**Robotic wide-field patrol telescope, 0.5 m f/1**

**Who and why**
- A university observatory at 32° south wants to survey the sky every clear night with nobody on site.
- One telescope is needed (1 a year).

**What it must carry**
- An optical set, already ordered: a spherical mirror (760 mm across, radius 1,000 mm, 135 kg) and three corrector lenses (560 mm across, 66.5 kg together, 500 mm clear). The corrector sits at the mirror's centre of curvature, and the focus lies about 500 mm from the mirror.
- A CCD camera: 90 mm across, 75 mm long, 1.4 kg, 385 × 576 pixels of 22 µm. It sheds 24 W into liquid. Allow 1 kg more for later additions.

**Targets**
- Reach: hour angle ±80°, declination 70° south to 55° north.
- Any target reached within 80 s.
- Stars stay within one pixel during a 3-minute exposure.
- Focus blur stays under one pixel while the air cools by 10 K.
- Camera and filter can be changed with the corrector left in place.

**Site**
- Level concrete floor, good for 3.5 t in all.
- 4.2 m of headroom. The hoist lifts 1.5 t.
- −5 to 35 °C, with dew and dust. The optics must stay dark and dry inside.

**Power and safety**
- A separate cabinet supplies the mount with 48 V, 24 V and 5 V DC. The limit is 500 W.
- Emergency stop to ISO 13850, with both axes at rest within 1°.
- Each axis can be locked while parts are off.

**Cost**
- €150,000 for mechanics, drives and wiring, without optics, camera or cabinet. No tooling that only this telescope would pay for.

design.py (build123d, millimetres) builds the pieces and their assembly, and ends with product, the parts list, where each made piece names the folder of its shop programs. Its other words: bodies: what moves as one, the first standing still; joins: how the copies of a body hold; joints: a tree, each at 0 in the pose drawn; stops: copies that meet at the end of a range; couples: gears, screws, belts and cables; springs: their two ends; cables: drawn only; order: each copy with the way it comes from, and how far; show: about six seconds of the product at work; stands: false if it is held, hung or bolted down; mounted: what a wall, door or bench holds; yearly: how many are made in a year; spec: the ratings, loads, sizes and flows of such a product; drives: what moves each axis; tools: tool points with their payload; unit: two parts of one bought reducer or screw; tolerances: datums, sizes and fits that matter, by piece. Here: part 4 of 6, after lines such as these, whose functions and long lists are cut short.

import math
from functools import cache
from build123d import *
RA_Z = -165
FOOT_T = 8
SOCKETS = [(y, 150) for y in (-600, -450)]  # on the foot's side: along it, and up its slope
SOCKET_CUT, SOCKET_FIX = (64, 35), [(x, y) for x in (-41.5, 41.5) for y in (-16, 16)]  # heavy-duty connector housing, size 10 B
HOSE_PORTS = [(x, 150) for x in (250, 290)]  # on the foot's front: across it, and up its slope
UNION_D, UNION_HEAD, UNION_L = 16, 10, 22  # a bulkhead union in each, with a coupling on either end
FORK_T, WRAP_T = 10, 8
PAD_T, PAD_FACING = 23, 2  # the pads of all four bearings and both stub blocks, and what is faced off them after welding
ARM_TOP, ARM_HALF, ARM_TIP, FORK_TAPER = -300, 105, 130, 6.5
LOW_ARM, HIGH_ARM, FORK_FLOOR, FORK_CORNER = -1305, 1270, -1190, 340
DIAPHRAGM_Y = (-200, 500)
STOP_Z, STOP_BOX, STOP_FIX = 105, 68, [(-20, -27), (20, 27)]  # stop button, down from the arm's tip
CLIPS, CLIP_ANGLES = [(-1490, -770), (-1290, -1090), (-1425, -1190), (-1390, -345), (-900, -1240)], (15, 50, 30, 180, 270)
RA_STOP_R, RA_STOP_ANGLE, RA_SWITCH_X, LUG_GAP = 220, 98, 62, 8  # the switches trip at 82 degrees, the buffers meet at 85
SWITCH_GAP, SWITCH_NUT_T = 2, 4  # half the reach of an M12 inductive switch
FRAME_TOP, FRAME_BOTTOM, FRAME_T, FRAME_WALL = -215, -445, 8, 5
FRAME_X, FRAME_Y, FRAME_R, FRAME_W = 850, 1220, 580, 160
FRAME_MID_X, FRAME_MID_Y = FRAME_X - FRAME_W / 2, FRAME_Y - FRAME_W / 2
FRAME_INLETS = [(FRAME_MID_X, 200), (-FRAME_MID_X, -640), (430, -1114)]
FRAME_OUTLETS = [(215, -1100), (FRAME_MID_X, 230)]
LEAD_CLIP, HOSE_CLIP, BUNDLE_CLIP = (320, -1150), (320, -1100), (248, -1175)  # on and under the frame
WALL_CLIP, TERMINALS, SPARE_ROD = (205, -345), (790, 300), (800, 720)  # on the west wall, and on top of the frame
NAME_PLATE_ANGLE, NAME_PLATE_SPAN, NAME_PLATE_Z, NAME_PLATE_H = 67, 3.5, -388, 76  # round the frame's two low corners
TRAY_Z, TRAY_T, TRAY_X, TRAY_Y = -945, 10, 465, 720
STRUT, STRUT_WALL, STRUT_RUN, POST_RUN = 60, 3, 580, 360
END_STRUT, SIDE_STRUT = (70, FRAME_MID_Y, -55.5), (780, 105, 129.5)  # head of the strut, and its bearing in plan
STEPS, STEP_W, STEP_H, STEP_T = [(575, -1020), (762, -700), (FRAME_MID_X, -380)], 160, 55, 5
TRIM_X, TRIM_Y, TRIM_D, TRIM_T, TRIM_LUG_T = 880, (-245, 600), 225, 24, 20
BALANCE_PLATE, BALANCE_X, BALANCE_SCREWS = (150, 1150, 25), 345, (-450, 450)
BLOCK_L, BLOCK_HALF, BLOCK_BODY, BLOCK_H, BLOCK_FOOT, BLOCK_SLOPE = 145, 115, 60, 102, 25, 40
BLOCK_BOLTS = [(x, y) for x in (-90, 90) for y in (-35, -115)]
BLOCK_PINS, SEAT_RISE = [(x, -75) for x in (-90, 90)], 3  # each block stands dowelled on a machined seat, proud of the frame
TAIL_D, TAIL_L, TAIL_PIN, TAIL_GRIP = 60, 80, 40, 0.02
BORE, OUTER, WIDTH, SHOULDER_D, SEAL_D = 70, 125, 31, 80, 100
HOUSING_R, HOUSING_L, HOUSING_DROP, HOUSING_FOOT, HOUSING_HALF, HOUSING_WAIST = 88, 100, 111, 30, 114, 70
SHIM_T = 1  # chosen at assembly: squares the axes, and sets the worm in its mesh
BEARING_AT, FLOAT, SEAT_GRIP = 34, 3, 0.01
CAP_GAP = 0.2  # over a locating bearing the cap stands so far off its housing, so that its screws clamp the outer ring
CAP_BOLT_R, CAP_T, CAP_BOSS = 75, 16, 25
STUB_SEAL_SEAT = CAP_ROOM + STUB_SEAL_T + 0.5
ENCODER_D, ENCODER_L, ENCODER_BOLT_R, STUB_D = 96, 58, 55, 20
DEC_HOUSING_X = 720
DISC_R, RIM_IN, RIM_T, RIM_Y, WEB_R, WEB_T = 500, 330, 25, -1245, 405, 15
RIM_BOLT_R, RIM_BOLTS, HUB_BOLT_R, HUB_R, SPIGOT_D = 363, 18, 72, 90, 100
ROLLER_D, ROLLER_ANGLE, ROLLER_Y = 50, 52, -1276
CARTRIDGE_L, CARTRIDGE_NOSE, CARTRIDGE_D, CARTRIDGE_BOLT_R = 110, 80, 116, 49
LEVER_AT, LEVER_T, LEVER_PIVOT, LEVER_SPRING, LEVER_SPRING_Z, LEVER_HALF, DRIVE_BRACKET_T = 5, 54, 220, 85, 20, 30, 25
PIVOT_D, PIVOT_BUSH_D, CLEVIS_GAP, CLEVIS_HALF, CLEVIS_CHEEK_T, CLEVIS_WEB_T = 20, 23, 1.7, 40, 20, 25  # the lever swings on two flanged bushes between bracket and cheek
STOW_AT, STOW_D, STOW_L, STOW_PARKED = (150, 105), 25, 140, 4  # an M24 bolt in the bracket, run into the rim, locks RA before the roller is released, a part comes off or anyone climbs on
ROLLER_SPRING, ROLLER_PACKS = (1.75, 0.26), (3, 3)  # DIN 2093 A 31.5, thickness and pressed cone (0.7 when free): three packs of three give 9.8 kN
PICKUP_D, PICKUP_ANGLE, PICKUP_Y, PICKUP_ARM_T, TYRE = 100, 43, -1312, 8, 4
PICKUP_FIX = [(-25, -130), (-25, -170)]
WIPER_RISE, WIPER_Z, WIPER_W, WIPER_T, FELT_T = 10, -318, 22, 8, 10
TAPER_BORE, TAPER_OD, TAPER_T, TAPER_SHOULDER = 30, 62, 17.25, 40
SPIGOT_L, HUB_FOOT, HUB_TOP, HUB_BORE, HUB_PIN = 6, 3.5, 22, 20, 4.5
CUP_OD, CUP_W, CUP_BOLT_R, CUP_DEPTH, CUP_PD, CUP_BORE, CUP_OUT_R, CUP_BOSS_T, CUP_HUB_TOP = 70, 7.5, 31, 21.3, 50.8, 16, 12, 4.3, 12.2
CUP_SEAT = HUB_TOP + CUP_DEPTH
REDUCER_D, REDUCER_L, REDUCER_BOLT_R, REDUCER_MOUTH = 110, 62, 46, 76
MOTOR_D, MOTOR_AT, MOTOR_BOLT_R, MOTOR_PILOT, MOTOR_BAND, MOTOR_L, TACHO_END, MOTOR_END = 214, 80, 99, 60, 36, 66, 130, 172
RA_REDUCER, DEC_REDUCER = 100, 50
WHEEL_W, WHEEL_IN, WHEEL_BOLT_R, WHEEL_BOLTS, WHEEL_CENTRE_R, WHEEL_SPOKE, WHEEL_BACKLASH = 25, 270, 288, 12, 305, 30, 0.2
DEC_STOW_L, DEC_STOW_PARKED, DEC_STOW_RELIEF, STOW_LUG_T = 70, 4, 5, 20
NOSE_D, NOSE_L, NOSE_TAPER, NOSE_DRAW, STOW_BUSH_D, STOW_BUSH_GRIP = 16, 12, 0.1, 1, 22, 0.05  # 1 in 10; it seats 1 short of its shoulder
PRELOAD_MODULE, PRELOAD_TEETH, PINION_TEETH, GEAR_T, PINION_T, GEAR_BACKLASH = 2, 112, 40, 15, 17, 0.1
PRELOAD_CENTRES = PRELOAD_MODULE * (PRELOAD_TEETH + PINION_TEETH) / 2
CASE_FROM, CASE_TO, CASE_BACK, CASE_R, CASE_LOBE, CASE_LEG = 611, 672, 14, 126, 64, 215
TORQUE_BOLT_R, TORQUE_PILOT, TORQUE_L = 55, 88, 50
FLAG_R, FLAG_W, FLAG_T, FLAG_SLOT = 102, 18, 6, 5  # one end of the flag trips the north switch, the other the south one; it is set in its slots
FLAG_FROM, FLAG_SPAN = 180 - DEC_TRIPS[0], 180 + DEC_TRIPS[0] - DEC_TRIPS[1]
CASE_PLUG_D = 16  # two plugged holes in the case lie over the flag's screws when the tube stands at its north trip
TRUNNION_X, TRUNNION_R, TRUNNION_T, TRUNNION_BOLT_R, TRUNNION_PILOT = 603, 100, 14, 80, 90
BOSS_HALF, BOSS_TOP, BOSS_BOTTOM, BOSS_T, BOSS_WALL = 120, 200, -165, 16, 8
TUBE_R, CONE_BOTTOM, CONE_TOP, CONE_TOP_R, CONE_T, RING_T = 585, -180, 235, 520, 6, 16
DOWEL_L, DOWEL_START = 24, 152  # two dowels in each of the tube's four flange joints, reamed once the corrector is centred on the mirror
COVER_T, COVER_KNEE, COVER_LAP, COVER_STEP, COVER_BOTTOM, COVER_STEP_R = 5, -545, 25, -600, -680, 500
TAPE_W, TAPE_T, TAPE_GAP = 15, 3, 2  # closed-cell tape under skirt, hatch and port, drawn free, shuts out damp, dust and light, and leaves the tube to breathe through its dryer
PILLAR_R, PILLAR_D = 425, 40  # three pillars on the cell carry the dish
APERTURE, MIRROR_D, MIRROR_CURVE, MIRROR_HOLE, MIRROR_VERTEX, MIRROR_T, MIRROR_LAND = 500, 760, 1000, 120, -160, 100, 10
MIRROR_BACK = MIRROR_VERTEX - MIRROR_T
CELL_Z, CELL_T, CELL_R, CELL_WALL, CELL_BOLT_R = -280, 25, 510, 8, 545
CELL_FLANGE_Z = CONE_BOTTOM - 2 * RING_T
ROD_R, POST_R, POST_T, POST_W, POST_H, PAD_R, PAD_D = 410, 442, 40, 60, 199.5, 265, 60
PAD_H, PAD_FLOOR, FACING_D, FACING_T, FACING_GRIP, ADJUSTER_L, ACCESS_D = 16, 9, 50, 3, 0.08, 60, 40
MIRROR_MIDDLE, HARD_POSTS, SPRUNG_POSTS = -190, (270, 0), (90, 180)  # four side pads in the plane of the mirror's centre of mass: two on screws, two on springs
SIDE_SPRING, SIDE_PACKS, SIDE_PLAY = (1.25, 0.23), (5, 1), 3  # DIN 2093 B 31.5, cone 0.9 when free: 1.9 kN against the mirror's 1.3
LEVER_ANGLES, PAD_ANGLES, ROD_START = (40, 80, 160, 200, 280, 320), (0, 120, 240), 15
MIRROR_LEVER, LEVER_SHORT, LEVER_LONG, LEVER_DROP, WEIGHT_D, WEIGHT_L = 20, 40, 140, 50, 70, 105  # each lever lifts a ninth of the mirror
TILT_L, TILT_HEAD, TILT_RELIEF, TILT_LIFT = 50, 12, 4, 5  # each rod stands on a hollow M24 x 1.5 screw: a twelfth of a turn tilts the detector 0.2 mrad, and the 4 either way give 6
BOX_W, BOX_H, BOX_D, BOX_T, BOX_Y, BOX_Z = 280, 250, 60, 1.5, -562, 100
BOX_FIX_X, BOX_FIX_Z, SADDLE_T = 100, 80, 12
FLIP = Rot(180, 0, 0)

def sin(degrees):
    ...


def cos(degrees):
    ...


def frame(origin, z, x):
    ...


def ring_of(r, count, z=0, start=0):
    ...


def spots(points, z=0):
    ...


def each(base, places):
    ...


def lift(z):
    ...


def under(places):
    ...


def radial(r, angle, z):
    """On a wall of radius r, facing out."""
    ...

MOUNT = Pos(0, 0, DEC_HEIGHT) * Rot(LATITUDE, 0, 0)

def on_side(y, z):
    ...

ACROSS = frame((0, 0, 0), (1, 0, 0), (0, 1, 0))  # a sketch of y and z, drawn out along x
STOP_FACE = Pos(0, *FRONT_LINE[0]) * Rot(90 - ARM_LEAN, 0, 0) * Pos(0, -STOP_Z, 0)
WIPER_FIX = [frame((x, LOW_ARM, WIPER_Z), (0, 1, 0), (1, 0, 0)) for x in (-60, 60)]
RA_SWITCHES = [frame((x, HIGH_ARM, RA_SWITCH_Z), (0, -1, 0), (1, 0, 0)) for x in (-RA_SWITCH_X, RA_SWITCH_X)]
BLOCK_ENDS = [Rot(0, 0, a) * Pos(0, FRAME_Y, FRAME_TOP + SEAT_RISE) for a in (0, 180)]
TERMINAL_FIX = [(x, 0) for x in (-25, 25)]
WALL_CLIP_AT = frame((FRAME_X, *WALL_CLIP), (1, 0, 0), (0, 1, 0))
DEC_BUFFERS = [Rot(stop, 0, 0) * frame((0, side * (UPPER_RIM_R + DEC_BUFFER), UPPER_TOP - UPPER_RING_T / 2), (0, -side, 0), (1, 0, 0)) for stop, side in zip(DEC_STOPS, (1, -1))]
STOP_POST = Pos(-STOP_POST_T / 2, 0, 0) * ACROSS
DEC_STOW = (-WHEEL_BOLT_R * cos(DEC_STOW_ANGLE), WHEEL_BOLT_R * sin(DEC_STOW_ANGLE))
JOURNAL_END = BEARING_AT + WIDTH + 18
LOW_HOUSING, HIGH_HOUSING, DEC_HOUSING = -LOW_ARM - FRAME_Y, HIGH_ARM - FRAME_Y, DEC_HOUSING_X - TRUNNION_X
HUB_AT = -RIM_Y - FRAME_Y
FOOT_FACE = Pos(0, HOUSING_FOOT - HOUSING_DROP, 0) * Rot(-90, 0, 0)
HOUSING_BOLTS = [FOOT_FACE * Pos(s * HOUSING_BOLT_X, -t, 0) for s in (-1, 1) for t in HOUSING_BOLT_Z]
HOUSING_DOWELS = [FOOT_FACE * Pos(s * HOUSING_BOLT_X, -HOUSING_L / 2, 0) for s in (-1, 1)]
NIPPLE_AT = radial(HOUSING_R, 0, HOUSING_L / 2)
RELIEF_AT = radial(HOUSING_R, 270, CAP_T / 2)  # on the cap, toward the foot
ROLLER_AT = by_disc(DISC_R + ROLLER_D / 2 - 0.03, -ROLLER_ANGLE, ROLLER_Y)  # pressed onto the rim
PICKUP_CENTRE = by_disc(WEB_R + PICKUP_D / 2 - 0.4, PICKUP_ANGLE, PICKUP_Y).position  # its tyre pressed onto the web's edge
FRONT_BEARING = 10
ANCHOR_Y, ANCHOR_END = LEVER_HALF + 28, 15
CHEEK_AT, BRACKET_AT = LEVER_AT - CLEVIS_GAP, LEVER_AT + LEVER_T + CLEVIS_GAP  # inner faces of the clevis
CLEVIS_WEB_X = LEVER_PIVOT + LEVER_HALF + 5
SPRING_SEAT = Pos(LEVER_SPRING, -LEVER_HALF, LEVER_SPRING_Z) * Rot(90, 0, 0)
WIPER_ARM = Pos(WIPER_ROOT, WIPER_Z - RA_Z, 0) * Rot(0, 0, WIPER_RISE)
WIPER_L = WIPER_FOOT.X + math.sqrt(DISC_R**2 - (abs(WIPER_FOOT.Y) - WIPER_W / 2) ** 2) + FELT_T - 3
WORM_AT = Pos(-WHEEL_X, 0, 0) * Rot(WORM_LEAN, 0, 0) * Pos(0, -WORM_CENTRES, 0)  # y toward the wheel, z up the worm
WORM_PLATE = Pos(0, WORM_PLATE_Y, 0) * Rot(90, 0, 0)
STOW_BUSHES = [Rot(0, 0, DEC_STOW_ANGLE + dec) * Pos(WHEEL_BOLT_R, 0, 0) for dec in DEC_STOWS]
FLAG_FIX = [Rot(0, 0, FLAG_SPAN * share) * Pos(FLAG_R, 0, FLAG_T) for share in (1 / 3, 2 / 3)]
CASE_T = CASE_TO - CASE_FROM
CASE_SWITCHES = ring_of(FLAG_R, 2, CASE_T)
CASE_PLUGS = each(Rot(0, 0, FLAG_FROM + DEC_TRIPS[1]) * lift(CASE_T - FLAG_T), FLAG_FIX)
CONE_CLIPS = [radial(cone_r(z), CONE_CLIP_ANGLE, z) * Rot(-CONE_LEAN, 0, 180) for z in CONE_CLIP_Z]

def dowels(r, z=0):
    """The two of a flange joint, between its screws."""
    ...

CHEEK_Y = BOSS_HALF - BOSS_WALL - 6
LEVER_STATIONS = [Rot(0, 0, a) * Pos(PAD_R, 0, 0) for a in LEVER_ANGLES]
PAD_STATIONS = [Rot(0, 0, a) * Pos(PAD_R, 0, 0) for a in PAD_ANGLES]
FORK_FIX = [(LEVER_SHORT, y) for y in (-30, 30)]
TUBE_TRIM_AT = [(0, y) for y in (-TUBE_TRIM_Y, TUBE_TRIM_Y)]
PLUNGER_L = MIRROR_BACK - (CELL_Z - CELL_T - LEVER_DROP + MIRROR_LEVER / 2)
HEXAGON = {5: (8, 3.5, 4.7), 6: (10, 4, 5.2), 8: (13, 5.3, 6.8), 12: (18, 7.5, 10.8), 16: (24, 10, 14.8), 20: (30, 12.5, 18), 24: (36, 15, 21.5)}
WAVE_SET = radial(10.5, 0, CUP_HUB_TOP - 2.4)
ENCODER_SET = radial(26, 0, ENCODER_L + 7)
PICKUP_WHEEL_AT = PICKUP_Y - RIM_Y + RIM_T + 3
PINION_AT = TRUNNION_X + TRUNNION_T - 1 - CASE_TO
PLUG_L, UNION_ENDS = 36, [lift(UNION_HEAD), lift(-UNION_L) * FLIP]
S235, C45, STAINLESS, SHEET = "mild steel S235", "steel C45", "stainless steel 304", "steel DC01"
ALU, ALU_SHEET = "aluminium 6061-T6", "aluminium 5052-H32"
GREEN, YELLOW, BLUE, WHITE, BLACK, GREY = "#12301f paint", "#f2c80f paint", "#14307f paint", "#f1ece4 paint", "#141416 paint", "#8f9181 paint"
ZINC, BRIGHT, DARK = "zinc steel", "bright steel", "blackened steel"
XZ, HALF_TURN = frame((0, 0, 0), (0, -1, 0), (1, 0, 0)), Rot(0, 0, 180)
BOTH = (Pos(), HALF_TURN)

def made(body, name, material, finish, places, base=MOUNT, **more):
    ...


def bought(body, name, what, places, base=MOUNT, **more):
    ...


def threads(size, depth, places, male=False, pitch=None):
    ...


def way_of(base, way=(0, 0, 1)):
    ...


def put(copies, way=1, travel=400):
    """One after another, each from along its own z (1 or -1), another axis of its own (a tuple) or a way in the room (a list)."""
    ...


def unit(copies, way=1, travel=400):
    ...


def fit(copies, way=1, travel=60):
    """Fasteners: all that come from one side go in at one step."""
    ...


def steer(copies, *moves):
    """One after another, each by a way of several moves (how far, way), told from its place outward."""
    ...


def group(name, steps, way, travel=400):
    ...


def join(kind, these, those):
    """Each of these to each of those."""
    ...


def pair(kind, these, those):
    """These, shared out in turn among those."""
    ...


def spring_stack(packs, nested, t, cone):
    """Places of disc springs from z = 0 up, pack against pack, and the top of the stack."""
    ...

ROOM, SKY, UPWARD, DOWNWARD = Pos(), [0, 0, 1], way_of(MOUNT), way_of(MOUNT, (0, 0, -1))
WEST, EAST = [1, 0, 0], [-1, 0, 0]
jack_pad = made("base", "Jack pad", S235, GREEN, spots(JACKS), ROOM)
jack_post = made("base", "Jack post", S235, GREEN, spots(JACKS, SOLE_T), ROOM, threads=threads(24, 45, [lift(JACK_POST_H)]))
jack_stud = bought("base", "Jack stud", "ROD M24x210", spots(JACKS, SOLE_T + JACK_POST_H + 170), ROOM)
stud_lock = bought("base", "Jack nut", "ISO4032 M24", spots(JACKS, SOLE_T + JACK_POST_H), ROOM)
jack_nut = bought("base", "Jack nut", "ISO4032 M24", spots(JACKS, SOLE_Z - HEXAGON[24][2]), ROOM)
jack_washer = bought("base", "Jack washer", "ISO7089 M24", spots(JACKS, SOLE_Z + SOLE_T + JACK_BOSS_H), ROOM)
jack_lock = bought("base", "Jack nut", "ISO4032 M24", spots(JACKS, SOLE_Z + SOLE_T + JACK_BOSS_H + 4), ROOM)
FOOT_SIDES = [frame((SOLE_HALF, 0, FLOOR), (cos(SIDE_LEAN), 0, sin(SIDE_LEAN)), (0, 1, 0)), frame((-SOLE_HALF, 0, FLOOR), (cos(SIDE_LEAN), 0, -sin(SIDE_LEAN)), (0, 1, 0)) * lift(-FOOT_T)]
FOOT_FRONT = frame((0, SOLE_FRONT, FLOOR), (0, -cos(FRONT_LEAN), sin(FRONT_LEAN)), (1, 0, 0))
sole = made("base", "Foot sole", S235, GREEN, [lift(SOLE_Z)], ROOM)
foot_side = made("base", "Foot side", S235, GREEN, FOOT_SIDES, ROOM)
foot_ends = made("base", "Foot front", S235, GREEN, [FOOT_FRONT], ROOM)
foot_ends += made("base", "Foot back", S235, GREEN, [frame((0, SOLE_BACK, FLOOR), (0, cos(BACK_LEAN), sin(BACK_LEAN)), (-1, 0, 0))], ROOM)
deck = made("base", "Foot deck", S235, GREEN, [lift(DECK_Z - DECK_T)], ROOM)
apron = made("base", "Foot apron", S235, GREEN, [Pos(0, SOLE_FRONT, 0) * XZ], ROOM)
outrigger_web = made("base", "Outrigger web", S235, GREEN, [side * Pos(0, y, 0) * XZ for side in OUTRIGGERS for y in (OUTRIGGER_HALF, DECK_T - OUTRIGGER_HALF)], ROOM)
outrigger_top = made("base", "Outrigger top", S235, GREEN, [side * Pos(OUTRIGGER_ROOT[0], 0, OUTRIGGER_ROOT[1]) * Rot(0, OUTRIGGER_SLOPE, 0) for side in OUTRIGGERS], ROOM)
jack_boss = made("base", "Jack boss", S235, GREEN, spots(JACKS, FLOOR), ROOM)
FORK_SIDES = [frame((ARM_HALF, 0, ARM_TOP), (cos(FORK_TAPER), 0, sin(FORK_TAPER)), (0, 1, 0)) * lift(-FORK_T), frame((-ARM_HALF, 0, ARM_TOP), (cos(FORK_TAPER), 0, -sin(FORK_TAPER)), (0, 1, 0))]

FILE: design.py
BUFFER_BLOCK = frame((0, HIGH_ARM, RA_Z - RA_STOP_R), (0, -1, 0), (1, 0, 0))
PICKUP = Pos(PICKUP_CENTRE) * XZ
fork_side = made("base", "Fork side", S235, GREEN, FORK_SIDES)
diaphragms = [c for name, y in zip(("Low diaphragm", "High diaphragm"), DIAPHRAGM_Y) for c in made("base", name, S235, GREEN, [Pos(0, y + WRAP_T, 0) * XZ], ROOM)]
throat, fork_front, fork_back = (made("base", name, S235, GREEN, [Pos()]) for name in ("Fork throat", "Fork front", "Fork back"))
arm_pad = made("base", "Arm pad", S235, GREEN, [Pos(0, LOW_ARM, ARM_TOP), Pos(0, HIGH_ARM, ARM_TOP) * HALF_TURN])
buffer_block = made("base", "Buffer block", S235, GREEN, [BUFFER_BLOCK])
drive_bracket = made("base", "Drive bracket", S235, GREEN, [Pos(0, ROLLER_Y - BRACKET_AT, 0) * XZ])
spring_anchor = made("base", "Spring anchor", S235, GREEN, [ROLLER_AT * Pos(LEVER_SPRING, ANCHOR_Y - 20, LEVER_AT + LEVER_SPRING_Z) * Rot(90, 0, 0)])
clevis_web = made("base", "Clevis web", S235, GREEN, [ROLLER_AT * Pos(CLEVIS_WEB_X, 0, 0) * ACROSS])
clevis_cheek = made("base", "Clevis cheek", S235, GREEN, [ROLLER_AT * lift(CHEEK_AT - CLEVIS_CHEEK_T)])
pickup_lug = made("base", "Pickup lug", S235, GREEN, [Pos(0, PICKUP_Y, 0) * XZ])
join("weld", fork_side + diaphragms + fork_front + fork_back, deck)
join("weld", throat + fork_front + fork_back + arm_pad, fork_side)
join("weld", diaphragms + pickup_lug, fork_side[:1])
join("weld", drive_bracket, fork_side[1:] + spring_anchor + clevis_web)
join("weld", clevis_cheek, clevis_web)
join("weld", buffer_block, throat)
base_weldment = (put(sole) + put(foot_side + foot_ends + deck + outrigger_web + outrigger_top + jack_boss, SKY, 600) + put(apron) + put(fork_side[:1], WEST, 700) + put(diaphragms + throat + fork_front + fork_back + fork_side[1:], EAST, 700)
                 + put(arm_pad + buffer_block + pickup_lug + drive_bracket, 1, 200) + put(spring_anchor + clevis_web + clevis_cheek, way_of(MOUNT, (0, 1, 0)), 100))

# ---- Fittings on the base
FORK_FACES = [FORK_SIDES[0] * lift(FORK_T), FORK_SIDES[1]]
CLIP_AT = [FORK_FACES[0] * Pos(*on_side(*c), 0) * Rot(0, 0, a) for c, a in zip(CLIPS, CLIP_ANGLES)] + [FORK_FACES[1] * Pos(*on_side(*c), 0) * Rot(0, 0, a) * FLIP for c, a in zip(CLIPS, CLIP_ANGLES)]
SOCKET_AT = each(FOOT_SIDES[0], spots(SOCKETS, FOOT_T)) + each(FOOT_SIDES[1], under(spots(SOCKETS)))
WIPER = frame((0, LOW_ARM, RA_Z), (0, 1, 0), (-1, 0, 0))
FELT = WIPER_ARM * frame((WIPER_L, 0, RIM_Y - LOW_ARM - RIM_T), (-1, 0, 0), (0, -1, 0))
STOP, SWITCH = "emergency stop button in a yellow surface box, red mushroom 40 mm, twist release, 2 NC 6 A", "inductive proximity switch M12 x 1, 24 V, 4 mm, NC"
SWITCH_DATA = dict(finish="nickel", material="brass", grams=30, threads=threads(12, 45, [lift(45)], True, 1))
SWITCH_NUT, SWITCH_NUT_DATA = "thin nut M12 x 1", dict(finish="nickel", material="brass", grams=4, threads=threads(12, SWITCH_NUT_T, [lift(SWITCH_NUT_T)], False, 1))
CLIP, CLIP_DATA = "nylon P-clip 17 mm, M5", dict(finish="white plastic", material="PA6", grams=3)
COUPLING = "dry-break coolant coupling, M10 x 1, for 6 mm hose"

COUPLING_DATA, FOOT_PORTS = dict(finish="nickel", material="brass", grams=30, threads=threads(10, 8, [Pos()], True, 1)), each(FOOT_FRONT, spots(HOSE_PORTS, FOOT_T))
stop_button = bought("base", "Emergency stop box", STOP, [STOP_FACE], finish="#f5d312 plastic", material="ABS", grams=125)
stop_button += bought("base", "Emergency stop head", STOP, [STOP_FACE], finish="#d0201c plastic", material="PA6", grams=14)
stop_screw = bought("base", "Stop box screw", "ISO4762 M4x16", each(STOP_FACE, spots(STOP_FIX, 8)))
clip = bought("base", "Cable clip", CLIP, CLIP_AT, **CLIP_DATA)
clip_screw = bought("base", "Clip screw", "ISO4762 M5x12", [at * lift(2) for at in CLIP_AT])
socket = bought("base", "Base socket", "heavy-duty connector size 10 B, 42 poles 10 A and earth, keyed, bulkhead housing and hood", SOCKET_AT, ROOM, finish="grey paint", material="aluminium", grams=220)
socket_screw = bought("base", "Socket screw", "ISO4762 M4x12", [at * fix for at in SOCKET_AT for fix in spots(SOCKET_FIX, 4)], ROOM)
union = bought("base", "Bulkhead union", "bulkhead union M16 x 1.5, both ends tapped M10 x 1, bore 5", FOOT_PORTS, ROOM, finish="nickel", material="brass", grams=55,
               threads=threads(UNION_D, UNION_L, [Pos()], True, 1.5) + threads(10, 10, UNION_ENDS, False, 1))
union_nut = bought("base", "Union nut", "ISO4035 M16x1.5", [at * lift(-FOOT_T) * FLIP for at in FOOT_PORTS], ROOM)
# The mount's hoses plug on outside; supply and return of the cabinet's cooler come up through the sole's hand hole, and plug on inside
foot_coupling, inner_coupling = (bought("base", "Coolant coupling", COUPLING, [at * end for at in FOOT_PORTS], ROOM, **COUPLING_DATA) for end in UNION_ENDS)
buffer = bought("base", "RA buffer", "rubber buffer 25 x 20, stud M6", [BUFFER_BLOCK * radial(30, a, 25) for a in (0, 180)], finish="black rubber", material="rubber", grams=20, threads=threads(6, 18, [Pos()], True))
ra_switch = bought("base", "Limit switch", SWITCH, [at * lift(LUG_GAP - SWITCH_GAP) * FLIP for at in RA_SWITCHES], **SWITCH_DATA)
ra_switch_nut = bought("base", "Switch nut", SWITCH_NUT, RA_SWITCHES, **SWITCH_NUT_DATA)
wiper = made("base", "Wiper bar", "structural steel S355", BLACK, [WIPER])
felt = made("base", "Wiper felt", "felt", "black felt", [WIPER * FELT, WIPER * frame((-FELT.position.X, FELT.position.Y, FELT.position.Z), (cos(WIPER_RISE), -sin(WIPER_RISE), 0), (sin(WIPER_RISE), cos(WIPER_RISE), 0))])
wiper_screw = bought("base", "Wiper screw", "ISO4762 M6x16", [at * lift(WIPER_T) for at in WIPER_FIX])
join("glue", felt, wiper)
base_steps = base_weldment + put(union, 1, 60) + steer(union_nut + inner_coupling, (40, 1), (250, [-0.6, 0.8, 0]), (300, [0, 0, -1]))
order = put(jack_pad + jack_post) + fit(jack_stud, 1, 220) + fit(stud_lock, 1, 200) + fit(jack_nut, 1, 200) + group("base", base_steps, SKY) + fit(jack_washer) + fit(jack_lock)
order += (unit(stop_button, 1, 150) + fit(stop_screw) + put(clip + socket + foot_coupling, 1, 100) + fit(clip_screw + socket_screw) + put(ra_switch, -1, 100) + fit(ra_switch_nut, 1, 20) + put(buffer, 1, 40) + put(wiper, 1, 200) + put(felt, 1, 50) + fit(wiper_screw))

# ---- Frame
MID_Z = (FRAME_TOP + FRAME_BOTTOM) / 2


def strut_at(x, y, bearing, run):
    drop = FRAME_BOTTOM - TRAY_Z
    return frame((x, y, FRAME_BOTTOM), (run * cos(bearing), run * sin(bearing), -drop), (drop * cos(bearing), drop * sin(bearing), run))


BRACES = [strut_at(sx * x, sy * y, math.degrees(math.atan2(sy * sin(b), sx * cos(b))), STRUT_RUN) for x, y, b in (END_STRUT, SIDE_STRUT) for sx in (1, -1) for sy in (1, -1)]
DEC_SEATS = [Pos(s * DEC_HOUSING_X, 0, -HOUSING_DROP - SHIM_T - PAD_T) * Rot(0, 0, 90 * s) for s in (1, -1)]
TRIMS = spots([(TRIM_X, y) for y in TRIM_Y], FRAME_TOP)
frame_top = made("frame", "Frame top", S235, YELLOW, [lift(FRAME_TOP - FRAME_T)])
nut_plate = made("frame", "Frame nut plate", S235, YELLOW, [end * lift(-PAD_T) for end in BLOCK_ENDS])
rib = made("frame", "Frame rib", S235, YELLOW, [side * at for side in BOTH for s in (-1, 1) for at in (Pos(FRAME_MID_X, 120 * s + FRAME_T / 2, MID_Z) * XZ, Pos(180 * s - FRAME_T / 2, FRAME_MID_Y, MID_Z) * ACROSS)])
inner_wall, outer_wall = (made("frame", name, S235, YELLOW, [side * lift(FRAME_BOTTOM + FRAME_T) for side in BOTH]) for name in ("Frame inner wall", "Frame outer wall"))
frame_bottom = made("frame", "Frame bottom", S235, YELLOW, [lift(FRAME_BOTTOM)])
struts = made("frame", "Truss brace", S235, YELLOW, BRACES) + made("frame", "Truss post", S235, YELLOW, [side * strut_at(FRAME_MID_X, 0, 180, POST_RUN) for side in BOTH])
tray = made("frame", "Truss tray", S235, YELLOW, [lift(TRAY_Z - TRAY_T)])
keel = made("frame", "Truss keel", S235, YELLOW, [lift(TRAY_Z - TRAY_T) * Rot(0, 0, 90) * FLIP])
step = made("frame", "Frame step", S235, YELLOW, spots(STEPS, FRAME_TOP))
trim_lug = made("frame", "Trim lug", S235, YELLOW, TRIMS, threads=threads(20, TRIM_LUG_T, [lift(TRIM_LUG_T)]))
stop_lug = made("frame", "Stop lug", S235, YELLOW, [Pos(s * RA_STOP_R * sin(RA_STOP_ANGLE) - 10, FRAME_Y, FRAME_TOP) * ACROSS for s in (-1, 1)])
stop_posts = [c for name in ("South stop post", "North stop post") for c in made("frame", name, S235, YELLOW, [STOP_POST])]
stow_lug = made("frame", "Stow lug", S235, YELLOW, [Pos(FRAME_W - FRAME_X, 0, 0) * ACROSS], threads=threads(20, STOW_LUG_T, [Pos(*DEC_STOW, STOW_LUG_T)]))
pedestal = made("frame", "Pedestal", S235, YELLOW, [Pos(s * (DEC_HOUSING_X + HOUSING_L / 2), 0, FRAME_TOP) * Rot(0, 0, 90) for s in (1, -1)])
pedestal_top = made("frame", "Pedestal top", S235, YELLOW, DEC_SEATS)
worm_bracket = made("frame", "Worm bracket", S235, YELLOW, [WORM_AT * WORM_PLATE])
worm_stays = made("frame", "Worm gusset", S235, YELLOW, [Pos(-725, 0, 0) * ACROSS]) + made("frame", "Worm cheek", S235, YELLOW, [Pos(-785, 0, 0) * ACROSS])
join("weld", nut_plate + rib + inner_wall + outer_wall + step + trim_lug + stop_lug + pedestal + worm_bracket + worm_stays, frame_top)
join("weld", worm_bracket + stow_lug, inner_wall[1:])
join("weld", stop_posts, inner_wall)
join("weld", inner_wall + outer_wall + struts, frame_bottom)
join("weld", struts + keel, tray)
join("weld", inner_wall[:1], inner_wall[1:])
join("weld", outer_wall[:1], outer_wall[1:])
pair("weld", pedestal, pedestal_top)
join("weld", worm_stays, worm_bracket)
frame_steps = (put(frame_top) + put(nut_plate + rib + inner_wall + outer_wall + frame_bottom + struts + tray + keel, DOWNWARD, 700)
               + put(step + trim_lug + stop_lug + stop_posts + stow_lug + pedestal + pedestal_top + worm_stays[:1] + worm_bracket + worm_stays[1:], UPWARD, 600))

balance = made("frame", "Balance plate", S235, YELLOW, [Pos(BALANCE_X, 0, TRAY_Z - TRAY_T) * FLIP])
balance_screw = bought("frame", "Balance screw", "ISO4762 M10x35", under(spots([(BALANCE_X, y) for y in BALANCE_SCREWS], TRAY_Z - TRAY_T - BALANCE_PLATE[2])))
trim_rod = bought("frame", "Trim rod", "ROD M20x280", [at * lift(190) for at in TRIMS], finish=DARK)
trim_nut = bought("frame", "Trim nut", "ISO4032 M20", [at * lift(TRIM_LUG_T) for at in TRIMS])
trim_weight = made("frame", "Trim weight", "cast iron", BLACK, [at * lift(TRIM_LUG_T + HEXAGON[20][2] + k * TRIM_T) for at in TRIMS for k in (0, 1)])
trim_lock = bought("frame", "Trim nut", "ISO4032 M20", [at * lift(TRIM_LUG_T + HEXAGON[20][2] + 2 * TRIM_T) for at in TRIMS])
grommet = bought("frame", "Frame grommet", "open rubber grommet for a 50 mm hole in 8 mm plate", spots(FRAME_INLETS, FRAME_TOP - FRAME_T) + spots(FRAME_OUTLETS, FRAME_BOTTOM), material="rubber", finish="black rubber", grams=12)
FRAME_CLIPS = [Pos(*LEAD_CLIP, FRAME_TOP) * Rot(0, 0, 90), Pos(*BUNDLE_CLIP, FRAME_BOTTOM) * HALF_TURN * FLIP, Pos(*HOSE_CLIP, FRAME_TOP) * Rot(0, 0, 90), WALL_CLIP_AT]
SMALL_CLIP, SMALL_CLIP_DATA = "nylon P-clip 12 mm, M5", dict(finish="black plastic", material="PA6", grams=2)
TERMINAL_BLOCK, DEC_STOW_AT = Pos(*TERMINALS, FRAME_TOP), frame((FRAME_W - FRAME_X, *DEC_STOW), (-1, 0, 0), (0, 1, 0))
CORNER_X, CORNER_Y = FRAME_X - FRAME_R, FRAME_R - FRAME_Y
frame_clip = bought("frame", "Cable clip", CLIP, FRAME_CLIPS[::3], **CLIP_DATA) + bought("frame", "Bundle clip", "nylon P-clip 35 mm, M5", FRAME_CLIPS[1:2], finish="black plastic", material="PA6", grams=6)
frame_clip += bought("frame", "Hose clip", SMALL_CLIP, FRAME_CLIPS[2:3], **SMALL_CLIP_DATA)
frame_clip_screw = bought("frame", "Clip screw", "ISO4762 M5x12", [at * lift(2) for at in FRAME_CLIPS])
terminal_block = bought("frame", "Terminal block", "barrier terminal block, 4 poles, 15 A", [TERMINAL_BLOCK], material="bakelite", finish="black plastic", grams=30)
terminal_screw = bought("frame", "Terminal block screw", "ISO4762 M4x16", each(TERMINAL_BLOCK, spots(TERMINAL_FIX, 8)))
spare_rod = bought("frame", "Spare trim rod", "ROD M20x170", spots([SPARE_ROD], FRAME_TOP + 155), finish=DARK)
spare_nut = bought("frame", "Trim nut", "ISO4032 M20", spots([SPARE_ROD], FRAME_TOP))
name_plate = made("frame", "Name plate", ALU_SHEET, "aluminium", [Pos(s * CORNER_X, CORNER_Y, NAME_PLATE_Z) * Rot(0, 0, s * (90 - NAME_PLATE_ANGLE) - 90 - NAME_PLATE_SPAN / 2) for s in (1, -1)])
dec_buffer = bought("frame", "Dec buffer", "rubber buffer 40 x 40, stud M8", DEC_BUFFERS, finish="black rubber", material="rubber", grams=85, threads=threads(8, 23, [Pos()], True))
dec_stow = made("frame", "Dec stow bolt", "alloy steel 42CrMo4", DARK, [DEC_STOW_AT * lift(DEC_STOW_L - STOW_LUG_T - DEC_STOW_PARKED)],
                threads=threads(20, DEC_STOW_L - NOSE_L - DEC_STOW_RELIEF, [lift(-DEC_STOW_RELIEF)], True))
dec_stow_nut = bought("frame", "Dec stow nut", "ISO4032 M20", [DEC_STOW_AT], finish=DARK)
pair("glue", name_plate, outer_wall)
frame_steps += put(frame_clip, 1, 60) + fit(frame_clip_screw) + put(grommet[:len(FRAME_INLETS)], 1, 30) + put(grommet[len(FRAME_INLETS):], -1, 30) + put(balance) + fit(balance_screw) + fit(trim_rod, 1, 300) + fit(trim_nut, 1, 200) + put(trim_weight, 1, 200) + fit(trim_lock, 1, 200)
frame_steps += (put(terminal_block, 1, 40) + fit(terminal_screw) + fit(spare_rod, 1, 100) + fit(spare_nut, 1, 200) + put(name_plate, (1, 0, 0), 40) + put(dec_buffer, 1, 40)
                + group("Dec stow", put(dec_stow) + fit(dec_stow_nut, -1, 80), EAST, 60))

LOW, HIGH = frame((0, -FRAME_Y, RA_Z), (0, -1, 0), (1, 0, 0)), frame((0, FRAME_Y, RA_Z), (0, 1, 0), (-1, 0, 0))
WEB = LOW * lift(HUB_AT + RIM_T)


def journal_threads(housing):
    return threads(BORE, 15, [lift(housing + JOURNAL_END)], True, 2)


stub_block = made("frame", "Stub block", S235, YELLOW, BLOCK_ENDS)
block_screw = bought("frame", "Stub block screw", "ISO4762 M16x50", [end * at for end in BLOCK_ENDS for at in spots(BLOCK_BOLTS, BLOCK_FOOT)])
block_dowel = bought("frame", "Stub block dowel", "ISO2338 10x40", [end * at for end in BLOCK_ENDS for at in spots(BLOCK_PINS, BLOCK_FOOT - 40)])
high_stub = made("frame", "High stub shaft", C45, DARK, [HIGH], threads=journal_threads(HIGH_HOUSING))
low_stub = made("frame", "Low stub shaft", C45, DARK, [LOW], threads=journal_threads(LOW_HOUSING))
tail_pin = bought("frame", "Stub pin", "ISO2338 16x100", [end * Pos(0, -TAIL_PIN, 1) for end in BLOCK_ENDS])
rim = made("frame", "Disc rim", "wear steel 450 HB", DARK, [LOW * lift(HUB_AT)])
web = made("frame", "Disc web", S235, BLUE, [WEB])
# Bought dowels, bushes, seals and bearing rings are drawn at their nominal sizes; their own tolerances give the press
rim_dowel = bought("frame", "Disc dowel", "ISO2338 10x36", each(WEB, ring_of(RIM_BOLT_R, 2, WEB_T - 37, 90)))
hub_dowel = bought("frame", "Disc dowel", "ISO2338 10x36", each(WEB, ring_of(HUB_BOLT_R, 1, WEB_T - 37)))
rim_screw = bought("frame", "Rim screw", "ISO7380 M8x25", each(WEB, ring_of(RIM_BOLT_R, RIM_BOLTS, WEB_T)), finish=DARK)
hub_screw = bought("frame", "Disc hub screw", "ISO4762 M12x35", each(WEB, ring_of(HUB_BOLT_R, 8, WEB_T, 22.5)), finish=DARK)
pair("press", high_stub + low_stub, stub_block)
pair("press", tail_pin, stub_block)
pair("press", block_dowel, stub_block)
join("press", rim_dowel, rim)
join("press", hub_dowel, low_stub)
frame_steps += (put(stub_block) + fit(block_screw) + fit(block_dowel) + put(high_stub + low_stub, 1, 150) + fit(tail_pin, 1, 120)
                + group("disc", put(rim + web) + fit(rim_dowel) + fit(rim_screw), way_of(MOUNT * LOW), 300) + fit(hub_dowel) + fit(hub_screw))

# ---- The four main bearings
BEARING, ENCODER = "spherical roller bearing 22214 E, 70 x 125 x 31", "incremental optical shaft encoder, 36000 lines, hollow shaft 20, stator coupling, 5 V"
STEEL_RING = dict(material="bearing steel 100Cr6", finish="ground steel")
NIPPLE, NIPPLE_DATA = "grease nipple M6, straight", dict(material="steel", finish=ZINC, grams=3, threads=threads(6, 5, [Pos()], True))


def main_bearing(at, holder, body, shaft, locating=False, preloading=False, encoder=False, carries=()):
    """Steps that fit it on its shaft, that lay its shim, and that bolt it down. A preloading one has both rings behind it, and so stands off its shaft's shoulder."""
    bearing, cover = at * lift(BEARING_AT + FLOAT * preloading), at * lift(HOUSING_L + CAP_GAP * locating)
    shim = made(holder, "Housing shim", STAINLESS, BRIGHT, [at * FOOT_FACE * lift(-HOUSING_FOOT - SHIM_T)])
    housing = made(holder, "Bearing housing", S235, BLUE, [at])
    seal = bought(holder, "Main seal", "rotary shaft seal 80 x 100 x 10, type A, nbr", [at * lift(6)], material="rubber NBR", finish="black rubber", grams=45)
    nipple = bought(holder, "Grease nipple", NIPPLE, [at * NIPPLE_AT], **NIPPLE_DATA)
    rings = made(holder, "Locating ring", SHEET, BRIGHT, [at * lift(BEARING_AT - FLOAT), at * lift(BEARING_AT + WIDTH * (not preloading))]) if locating else []
    # without locating rings the outer ring floats in the housing, kept in place by its own rollers
    outer = bought(holder, "Main bearing outer ring", BEARING, [bearing], grams=600, **STEEL_RING)
    inner = bought(body, "Main bearing inner ring", BEARING, [bearing], grams=950, **STEEL_RING)
    nut = bought(body, "Lock nut", "lock nut KMK14 with locking insert, M70 x 2", [bearing * lift(WIDTH)], material="steel", finish=DARK, grams=240, threads=threads(BORE, 14, [lift(14)], False, 2))
    cap = made(holder, "Encoder cap" if encoder else "Bearing cap", S235, BLUE, [cover])
    relief = bought(holder, "Relief valve", "grease relief valve M6, 0.1 bar", [cover * RELIEF_AT], material="brass", finish="nickel", grams=3, threads=threads(6, 5, [Pos()], True))
    cap_screw = bought(holder, "Cap screw", "ISO4762 M8x30", each(cover, ring_of(CAP_BOLT_R, 4, CAP_T, 45)))
    dowel = bought(holder, "Housing dowel", "ISO2338 10x40", [at * d * lift(-HOUSING_FOOT - 16) for d in HOUSING_DOWELS])
    bolt = bought(holder, "Housing screw", "ISO4762 M12x50", each(at, HOUSING_BOLTS))
    join("press", seal + dowel, housing)
    join("press", inner, shaft)
    steps = group(housing[0], put(housing) + put(seal, -1, 40) + put(nipple, 1, 30) + list(carries), way_of(MOUNT * at), 300) + put(rings[:1 + preloading], 1, 100) + unit(outer + inner, 1, 100) + put(nut + rings[1 + preloading:], 1, 100)
    later, cap_steps = fit(dowel) + fit(bolt), put(cap) + put(relief, 1, 20)
    if encoder:
        seat = cover * lift(CAP_BOSS)
        stub = made(body, "Encoder stub", STAINLESS, BRIGHT, [at * lift(JOURNAL_END)])
        parts = bought(holder, "Axis encoder body", ENCODER, [seat], material="aluminium", finish="aluminium", grams=900)
        parts += bought(body, "Axis encoder hub", ENCODER, [seat], material="stainless steel", finish=BRIGHT, grams=350, threads=threads(5, 16, [ENCODER_SET]))
        screw = bought(holder, "Encoder screw", "ISO4762 M5x16", each(seat, ring_of(ENCODER_BOLT_R, 3, 8, 90)))
        grub = bought(body, "Encoder set screw", "ISO4026 M5x16", [seat * ENCODER_SET])
        stub_seal = bought(holder, "Stub seal", "rotary shaft seal 20 x 35 x 7, type A, nbr", [cover * lift(STUB_SEAL_SEAT) * FLIP], material="rubber NBR", finish="black rubber", grams=7)
        join("glue", stub, shaft)  # retaining compound
        join("press", stub_seal, cap)
        cap_steps += put(stub_seal, 1, 60)
        steps += put(stub, 1, 100)
        later += unit(parts, 1, 120) + fit(screw) + fit(grub, 1, 30)
    return steps + group(cap[0], cap_steps, way_of(MOUNT * at), 150) + fit(cap_screw), put(shim, 1, 30), later


low_bearing, low_shim, low_later = main_bearing(LOW * lift(LOW_HOUSING), "base", "frame", low_stub, locating=True, encoder=True)
high_bearing, high_shim, high_later = main_bearing(HIGH * lift(HIGH_HOUSING), "base", "frame", high_stub)
order += low_shim + high_shim + group("frame", frame_steps + low_bearing + high_bearing, UPWARD, 1000) + low_later + high_later

# ---- Drive units. Every screw in a part that turns goes in with threadlocker.
TAPER = "taper roller bearing 30206, 30 x 62 x 17.25"
MOTOR = "printed-armature DC servo motor 48 V, 160 W, 0.5 N m, 3200 rpm, with tachometer and spring-applied brake 0.5 N m, 24 V 10 W"


def taper_bearing(at, holder, body):
    return bought(holder, "Taper bearing outer ring", TAPER, [at], grams=76, **STEEL_RING), bought(body, "Taper bearing inner ring", TAPER, [at], grams=154, **STEEL_RING)


def drive_seal(at, holder):
    return bought(holder, "Drive seal", "rotary shaft seal 40 x 62 x 7, type A, nbr", [at], material="rubber NBR", finish="black rubber", grams=18)


def drive_unit(axis, at, holder, output, rotor, ratio):
    """Strain wave gear and motor on the face at: the steps of the gear, those of the motor, and the copies that the drive is known by."""
    gear, seat, motor = f"strain wave reducer, cup component set 20, {ratio} to 1, {40 if ratio == 100 else 25} N m", at * lift(CUP_SEAT), at * lift(MOTOR_AT)
    hub = made(output, "Output hub", C45, DARK, [at])
    pin = bought(output, "Hub pin", "ISO2338 6x36", [at * radial(-18, 0, HUB_PIN)])
    flexspline = bought(output, f"{axis} flexspline", gear, [seat], material="alloy steel", finish=BRIGHT, grams=56)
    flex_screw = bought(output, "Flexspline screw", "ISO4762 M5x10", each(at, ring_of(CUP_OUT_R, 8, HUB_TOP + CUP_BOSS_T)))
    housing = made(holder, "Reducer housing", ALU, "dark grey anodised aluminium", [at])
    spline = bought(holder, f"{axis} circular spline", gear, [seat], material="cast iron", finish="grey steel", grams=130)
    spline_screw = bought(holder, "Spline screw", "ISO4762 M3x16", each(seat, ring_of(CUP_BOLT_R, 12, CUP_W)))
    plate = made(holder, "Motor plate", ALU, "#1447b0 paint", [at * lift(REDUCER_L)])
    plate_screw = bought(holder, "Reducer screw", "ISO4762 M6x80", each(motor, ring_of(REDUCER_BOLT_R, 4, -12, 45)))
    stator = bought(holder, "Motor magnet ring", MOTOR, [motor], material="steel", finish=BRIGHT, grams=3200)
    stator += bought(holder, "Motor end shield", MOTOR, [motor], material="aluminium", finish="#1447b0 paint", grams=1900)
    stator += bought(holder, "Tachometer", MOTOR, [motor], material="aluminium", finish="aluminium", grams=700)
    stator += bought(holder, "Motor brake", MOTOR, [motor], material="steel", finish="black paint", grams=500)
    armature = bought(rotor, "Motor armature", MOTOR, [motor], material="copper", finish="copper", grams=420)
    generator = bought(rotor, f"{axis} wave generator", gear, [seat], material="bearing steel", finish=BRIGHT, grams=84, threads=threads(3, 6, [WAVE_SET]))
    grub = bought(rotor, "Wave generator set screw", "ISO4026 M3x6", [seat * WAVE_SET * lift(-0.5)])
    motor_screw = bought(holder, "Motor screw", "ISO4762 M6x80", each(motor, ring_of(MOTOR_BOLT_R, 4, MOTOR_L)))
    join("press", pin, hub)
    gear_steps = put(hub, 1, 60) + put(pin, 1, 60) + put(flexspline, 1, 60) + fit(flex_screw) + put(housing, 1, 80) + put(spline, 1, 60) + fit(spline_screw)
    motor_steps = put(plate, 1, 60) + fit(plate_screw, 1, 100) + group(f"{axis} motor", unit(stator + armature) + put(generator, -1, 40) + fit(grub, 1, 20), way_of(MOUNT * at), 100) + fit(motor_screw, 1, 100)
    return gear_steps, motor_steps, [stator[0], armature[0]], generator + flexspline


# ---- RA: friction roller on a sprung lever, and the rim encoder
LEVER = ROLLER_AT * lift(LEVER_AT)
ROLLER_STACK, ROLLER_STACK_TOP = spring_stack(*ROLLER_PACKS, *ROLLER_SPRING)
SPRING_TOP = LEVER * SPRING_SEAT * ROLLER_STACK_TOP
cartridge = made("base", "Roller cartridge", C45, DARK, [ROLLER_AT])
lever = made("base", "Roller lever", S235, GREEN, [LEVER])
cartridge_screw = bought("base", "Cartridge screw", "ISO4762 M8x70", each(LEVER, under(ring_of(CARTRIDGE_BOLT_R, 4, 0, 45))))
roller = made("roller", "Friction roller", "bearing steel 100Cr6", "ground steel", [ROLLER_AT])
front_outer, front_inner = taper_bearing(ROLLER_AT * lift(FRONT_BEARING + TAPER_T) * FLIP, "base", "roller")
rear_outer, rear_inner = taper_bearing(ROLLER_AT * lift(CARTRIDGE_L - SPIGOT_L - TAPER_T), "base", "roller")
roller_washer = bought("roller", "Roller preload washer", "support washer DIN 988, 30 x 42 x 2.5, lapped to preload the bearings", [ROLLER_AT * lift(CARTRIDGE_L - SPIGOT_L)], material="spring steel", finish=BRIGHT, grams=13)
roller_seal = drive_seal(ROLLER_AT * lift(1), "base")
ra_gear, ra_motor, RA_BY, RA_GEAR = drive_unit("RA", ROLLER_AT * lift(CARTRIDGE_L), "base", "roller", "ra rotor", RA_REDUCER)
pivot_bush = bought("base", "Pivot bush", "flanged composite bush 20 x 23 x 21.5, PTFE lined", [LEVER * Pos(LEVER_PIVOT, 0, LEVER_T), LEVER * Pos(LEVER_PIVOT, 0, 0) * FLIP], material="steel", finish=BRIGHT, grams=19.6)
pivot = bought("base", "Lever pivot pin", "ISO2338 20x100", [ROLLER_AT * Pos(LEVER_PIVOT, 0, BRACKET_AT + DRIVE_BRACKET_T - 101)])
disc_spring = bought("base", "Disc spring", "disc spring 31.5 x 16.3 x 1.75 to DIN 2093, series A, drawn pressed from 2.45 to 2.01 high", each(LEVER * SPRING_SEAT, ROLLER_STACK), material="spring steel", finish=DARK, grams=7.84)
ra_stow = bought("base", "RA stow bolt", f"ISO4017 M24x{STOW_L}", [ROLLER_AT * Pos(*STOW_AT, STOW_PARKED + STOW_L)], finish=DARK)
ra_stow_nut = bought("base", "RA stow nut", "ISO4032 M24", [ROLLER_AT * Pos(*STOW_AT, BRACKET_AT + DRIVE_BRACKET_T)], finish=DARK)
spring_washer = bought("base", "Spring seat washer", "ISO7089 M16", [SPRING_TOP])
spring_screw = bought("base", "Roller load screw", "ISO4762 M16x120", [SPRING_TOP * lift(3)])
join("press", front_outer + rear_outer + roller_seal, cartridge)
join("press", front_inner + rear_inner, roller)
join("press", pivot_bush, lever)
join("press", pivot, drive_bracket)
roller_steps = (put(cartridge) + put(lever, -1, 100) + put(pivot_bush, 1, 40) + fit(cartridge_screw, 1, 80) + unit(front_outer + front_inner, 1, 60) + put(roller_seal, -1, 40) + put(roller, -1, 200) + unit(rear_outer + rear_inner, 1, 60) + put(roller_washer, 1, 40) + ra_gear + ra_motor)
order += group("RA stow", put(ra_stow) + fit(ra_stow_nut, -1, 150), way_of(MOUNT * ROLLER_AT), 100)
order += group("RA drive", roller_steps, way_of(MOUNT * ROLLER_AT, (0, -1, 0)), 300) + put(pivot, 1, 150) + put(disc_spring + spring_washer, way_of(MOUNT * ROLLER_AT, (0, -1, 0)), 40) + fit(spring_screw, 1, 140)

RIM_ENCODER = "incremental optical rotary encoder, shaft 10, 5 V"
pickup_arm = made("base", "Pickup arm", ALU, "aluminium", [PICKUP * lift(-PICKUP_ARM_T)])
rim_encoder = bought("base", "Rim encoder body", RIM_ENCODER, [PICKUP], material="aluminium", finish="aluminium", grams=520, threads=threads(4, 10, under(ring_of(30, 3, 0, 90))))
rim_encoder += bought("pickup", "Rim encoder shaft", RIM_ENCODER, [PICKUP], material="stainless steel", finish=BRIGHT, grams=50)
rim_encoder_screw = bought("base", "Rim encoder screw", "ISO4762 M4x16", each(PICKUP, under(ring_of(30, 3, -PICKUP_ARM_T, 90))))
pickup_wheel = made("pickup", "Pickup wheel", C45, DARK, [PICKUP * lift(PICKUP_WHEEL_AT)])
tyre = bought("pickup", "Pickup tyre", "polyurethane O-ring 90 x 4, stretched on", [PICKUP * lift(PICKUP_WHEEL_AT + 5)], material="TPU", finish="black rubber", grams=4)
pickup_grub = bought("pickup", "Pickup set screw", "ISO4026 M5x10", [PICKUP * lift(PICKUP_WHEEL_AT) * radial(14.5, 0, 20)])
pickup_screw = bought("base", "Pickup screw", "ISO4762 M8x20", each(PICKUP, under(spots(PICKUP_FIX, -PICKUP_ARM_T - 1.6))))
pickup_washer = bought("base", "Pickup washer", "ISO7089 M8", each(PICKUP, under(spots(PICKUP_FIX, -PICKUP_ARM_T))))
order += group("rim encoder", put(pickup_arm) + unit(rim_encoder, 1, 80) + fit(rim_encoder_screw) + put(pickup_wheel + tyre, -1, 60) + fit(pickup_grub, 1, 30), WEST, 300) + fit(pickup_washer) + fit(pickup_screw)

# ---- Lower tube, with its trunnions and gears
TRUNNIONS = [frame((s * TRUNNION_X, 0, 0), (s, 0, 0), (0, s, 0)) for s in (1, -1)]
GEAR_SEATS = [at * lift(TRUNNION_T) for at in TRUNNIONS]
WHEEL = GEAR_SEATS[1] * lift(GEAR_T)
cone_foot = made("tube", "Lower cone foot", S235, WHITE, [lift(CONE_BOTTOM - RING_T)])
cone = made("tube", "Lower cone", S235, WHITE, [Pos()], inside=BLACK)
cone_head = made("tube", "Lower cone head", S235, WHITE, [lift(CONE_TOP)])
cheek = made("tube", "Trunnion cheek", S235, WHITE, [side * Pos(0, y, 0) * XZ for side in BOTH for y in (CHEEK_Y + BOSS_WALL, -CHEEK_Y)])
boss_lid = made("tube", "Trunnion lid", S235, WHITE, [side * lift(BOSS_TOP - BOSS_WALL - 6) for side in BOTH])
boss_plate = made("tube", "Trunnion plate", S235, WHITE, [at * lift(-BOSS_T) for at in TRUNNIONS])
box_saddles = [c for name, s in (("Low box saddle", -1), ("High box saddle", 1)) for c in made("tube", name, S235, WHITE, [Rot(0, 0, -90) * lift(BOX_Z + s * BOX_FIX_Z - SADDLE_T / 2)])]
trunnion = made("tube", "Trunnion", C45, DARK, TRUNNIONS, threads=journal_threads(DEC_HOUSING))
preload_gear = made("tube", "Preload gear", C45, DARK, GEAR_SEATS[:1])
wheel_centre = made("tube", "Wheel centre", S235, BLACK, GEAR_SEATS[1:])
wheel = made("tube", "Worm wheel", "phosphor bronze", "bronze", [WHEEL])
stow_bush = made("tube", "Stow bush", "alloy steel 42CrMo4", DARK, each(WHEEL, STOW_BUSHES))
wheel_dowel = bought("tube", "Wheel dowel", "ISO2338 10x36", each(WHEEL, ring_of(WHEEL_BOLT_R, 2, 2 - GEAR_T, 90)))
wheel_screw = bought("tube", "Wheel screw", "ISO7380 M8x40", each(WHEEL, ring_of(WHEEL_BOLT_R, WHEEL_BOLTS, WHEEL_W, 15)), finish=DARK)
trunnion_dowel = bought("tube", "Trunnion dowel", "ISO2338 10x40", [at * Pos(TRUNNION_BOLT_R, 0, GEAR_T - 42) for at in GEAR_SEATS])
trunnion_screw = bought("tube", "Trunnion screw", "ISO4762 M12x45", [at * hole for at in GEAR_SEATS for hole in ring_of(TRUNNION_BOLT_R, 8, GEAR_T, 22.5)])
FLAG = GEAR_SEATS[0] * Rot(0, 0, FLAG_FROM) * lift(GEAR_T)
flag = made("tube", "Limit flag", S235, DARK, [FLAG])
flag_screw = bought("tube", "Switch flag screw", "ISO4762 M5x16", each(FLAG, FLAG_FIX))
hose_clip = bought("tube", "Hose clip", SMALL_CLIP, CONE_CLIPS, **SMALL_CLIP_DATA)
hose_clip_screw = bought("tube", "Clip screw", "ISO4762 M5x12", [at * lift(2) for at in CONE_CLIPS])
join("weld", cone_foot + cone_head + cheek + boss_lid + box_saddles, cone)
pair("weld", cheek, boss_plate)
pair("weld", boss_lid, boss_plate)
join("press", wheel_dowel, wheel_centre)
join("press", stow_bush, wheel)
pair("press", trunnion_dowel, trunnion)
tube_steps = (put(cone_foot + cone + cone_head, 1, 600) + put(cheek + boss_lid + box_saddles, (1, 0, 0), 150) + put(boss_plate + trunnion + preload_gear + flag + wheel_centre + wheel + stow_bush + hose_clip, 1, 300)
              + fit(trunnion_dowel + wheel_dowel) + fit(trunnion_screw + wheel_screw + flag_screw + hose_clip_screw))

CASE = frame((CASE_FROM, 0, 0), (1, 0, 0), (0, 1, 0))
TORQUE = CASE * Pos(0, PRELOAD_CENTRES, CASE_T)
PINION = TORQUE * Rot(0, 0, 180 / PINION_TEETH)

DEC_SWITCHES = [CASE * at * lift(TRUNNION_X + TRUNNION_T + GEAR_T + FLAG_T + SWITCH_GAP - CASE_TO) for at in CASE_SWITCHES]  # north, south
TORQUE_MOTOR = "flat DC torque motor with gearhead, 24 V, 1.5 A, 12 N m at stall"
neck = made("frame", "Case neck", ALU, BLUE, [CASE * lift(CASE_T)])
case = made("frame", "Preload case", ALU, BLUE, [CASE])
case_screw = bought("frame", "Case screw", "ISO4762 M8x75", each(CASE, under(ring_of(CAP_BOLT_R, 4, CASE_T - CASE_BACK, 45))))
case_plug = bought("frame", "Case plug", "screw plug DIN 908 M16 x 1.5, hexagon socket", each(CASE, CASE_PLUGS), material="steel", finish=ZINC, grams=22, threads=threads(CASE_PLUG_D, 12, [Pos()], True, 1.5))
dec_switch = bought("frame", "Limit switch", SWITCH, DEC_SWITCHES, **SWITCH_DATA)
dec_switch_nut = bought("frame", "Switch nut", SWITCH_NUT, each(CASE, CASE_SWITCHES), **SWITCH_NUT_DATA)
torque_motor = bought("frame", "Torque motor body", TORQUE_MOTOR, [TORQUE], material="steel", finish=BLUE, grams=2300)
torque_motor += bought("pinion", "Torque motor shaft", TORQUE_MOTOR, [PINION], material="steel", finish=BRIGHT, grams=110)
pinion = made("pinion", "Preload pinion", C45, DARK, [PINION * lift(PINION_AT)])
pinion_grub = bought("pinion", "Pinion set screw", "ISO4026 M6x10", [PINION * lift(PINION_AT) * radial(16, 0, GEAR_T + 12)])
torque_screw = bought("frame", "Torque motor screw", "ISO4762 M5x60", each(TORQUE, ring_of(TORQUE_BOLT_R, 3, TORQUE_L, 90)))
# Both Dec outer rings are clamped. Once the housings are dowelled, the west lock nut draws the frame's sides, about 20 kN a mm each, 0.7 together:
# that 7 kN takes the end play out of both bearings, against the 4.5 kN that the tube's weight takes off either. The encoder's stub then stays within 0.05 of its cap.
west_bearing, west_shim, west_later = main_bearing(TRUNNIONS[0] * lift(DEC_HOUSING), "frame", "tube", trunnion[:1], locating=True, preloading=True, encoder=True,
                                                   carries=group("case", put(case) + put(case_plug, 1, 30) + put(neck, 1, 100), EAST, 100) + fit(case_screw, 1, 100))
east_bearing, east_shim, east_later = main_bearing(TRUNNIONS[1] * lift(DEC_HOUSING), "frame", "tube", trunnion[1:], locating=True)
tube_steps += west_bearing + east_bearing

# ---- Mirror cell
LEVER_PIVOTS = [at * Pos(LEVER_SHORT, 0, CELL_Z - CELL_T - LEVER_DROP) for at in LEVER_STATIONS]
WEIGHTS = [at * radial(LEVER_LONG, 0, 0) for at in LEVER_PIVOTS]
POSTS, RODS = ring_of(POST_R, 4, CELL_Z), ring_of(ROD_R, 3, CELL_Z + TILT_LIFT, ROD_START)
TILTS = under([at * lift(-TILT_L) for at in RODS])
HARD_PADS, SPRUNG_PADS = ([radial(MIRROR_D / 2 + PAD_H, a, MIRROR_MIDDLE) for a in angles] for angles in (HARD_POSTS, SPRUNG_POSTS))
PADS = [at * lift(MIRROR_BACK - PAD_H) for at in PAD_STATIONS] + under(HARD_PADS + SPRUNG_PADS)
SIDE_STACK, SIDE_STACK_TOP = spring_stack(*SIDE_PACKS, *SIDE_SPRING)
TUBE_TRIM_STUDS = under(spots(TUBE_TRIM_AT, COVER_BOTTOM))
GLASS = dict(material="glass", finish="clear")
TAPE, TAPE_DATA = f"self-adhesive EPDM sponge tape {TAPE_W} x {TAPE_T}, closed cell", dict(material="foam", finish="black rubber")


def flange_dowels(r, z, ring):
    """Half in the ring that grips them, half in its mate; the joint is bedded on a film of non-setting sealant."""
    pins = bought("tube", "Flange dowel", f"ISO2338 10x{DOWEL_L}", dowels(r, z - DOWEL_L / 2))
    join("press", pins, ring)
    return pins


cell_plate = made("tube", "Cell plate", S235, BLACK, [lift(CELL_Z - CELL_T)], threads=threads(24, CELL_T, ring_of(ROD_R, 3, CELL_T, ROD_START), pitch=1.5))
cell_wall = made("tube", "Cell wall", S235, BLACK, [lift(CELL_Z)])
cell_flange = made("tube", "Cell flange", S235, BLACK, [lift(CELL_FLANGE_Z)])
mirror_post = made("tube", "Mirror post", S235, BLACK, POSTS)
pillar = made("tube", "Cover pillar", S235, BLACK, ring_of(PILLAR_R, 3, COVER_BOTTOM + COVER_T))
spacing_rod = made("tube", "Spacing rod", "titanium grade 2", "grey steel", RODS)
# The detector is squared on stars with a skirt panel off: centring screws and post screw are eased, the tilt screw is turned, and nut and screws are locked again
tilt_screw = made("tube", "Tilt screw", C45, DARK, TILTS, threads=threads(24, TILT_L - TILT_RELIEF, [lift(-TILT_RELIEF)], True, 1.5))
tilt_nut = bought("tube", "Tilt nut", "ISO4035 M24x1.5", under(ring_of(ROD_R, 3, CELL_Z - CELL_T, ROD_START)))
post_screw = bought("tube", "Post screw", "ISO4762 M12x80", [at * lift(TILT_HEAD) for at in TILTS])
mirror_pad = made("tube", "Mirror pad", "brass C360", "brass", PADS)
facing = bought("tube", "Pad facing", f"PTFE disc {FACING_D} x {FACING_T}", [at * lift(PAD_H - FACING_T) for at in PADS], material="PTFE", finish="white plastic", grams=13)
# The side screws are backed off while the mirror is lowered. The hard ones then centre it and are locked; on the others a nut presses the springs.
side_screw = bought("tube", "Side screw", f"ISO4026 M16x{ADJUSTER_L}", [at * lift(PAD_FLOOR - PAD_H + ADJUSTER_L + play) for pads, play in ((HARD_PADS, 0), (SPRUNG_PADS, SIDE_PLAY)) for at in pads])
side_nut = bought("tube", "Side nut", "ISO4032 M16", under([radial(POST_R - POST_T / 2, a, MIRROR_MIDDLE) for a in HARD_POSTS]) + [at * SIDE_STACK_TOP * lift(HEXAGON[16][2]) * FLIP for at in SPRUNG_PADS])
side_spring = bought("tube", "Side spring", "disc spring 31.5 x 16.3 x 1.25 to DIN 2093, series B, drawn pressed from 2.15 to 1.48 high", [at * spring for at in SPRUNG_PADS for spring in SIDE_STACK[::-1]], material="spring steel", finish=DARK, grams=5.6)
adjuster = bought("tube", "Collimating screw", f"ISO4026 M16x{ADJUSTER_L}", under([at * lift(MIRROR_BACK - PAD_FLOOR - ADJUSTER_L) for at in PAD_STATIONS]))
adjuster_nut = bought("tube", "Collimating nut", "ISO4032 M16", under([at * lift(CELL_Z - CELL_T) for at in PAD_STATIONS]))
lever_fork = made("tube", "Lever fork", ALU, "black anodised aluminium", [at * lift(LEVER_DROP) * FLIP for at in LEVER_PIVOTS])
fork_screw = bought("tube", "Lever fork screw", "ISO4762 M8x30", under([at * fix for at in LEVER_STATIONS for fix in spots(FORK_FIX, CELL_Z - CELL_T - 12)]))
mirror_lever = made("tube", "Mirror lever", S235, DARK, LEVER_PIVOTS)
lever_pin = bought("tube", "Lever pin", "ISO2338 10x40", [at * radial(-20, 90, 0) for at in LEVER_PIVOTS])
weight = made("tube", "Lever weight", S235, DARK, WEIGHTS)
weight_screw = bought("tube", "Weight screw", "ISO4762 M10x45", [at * lift(30) for at in WEIGHTS])
plunger = made("tube", "Mirror plunger", "brass C360", "brass", [at * lift(MIRROR_BACK - PLUNGER_L) for at in LEVER_STATIONS])
primary = bought("tube", "Mirror", "spherical mirror 760, radius 1000, aluminised borosilicate", [lift(MIRROR_BACK)], material="glass", finish="chrome", grams=135000)
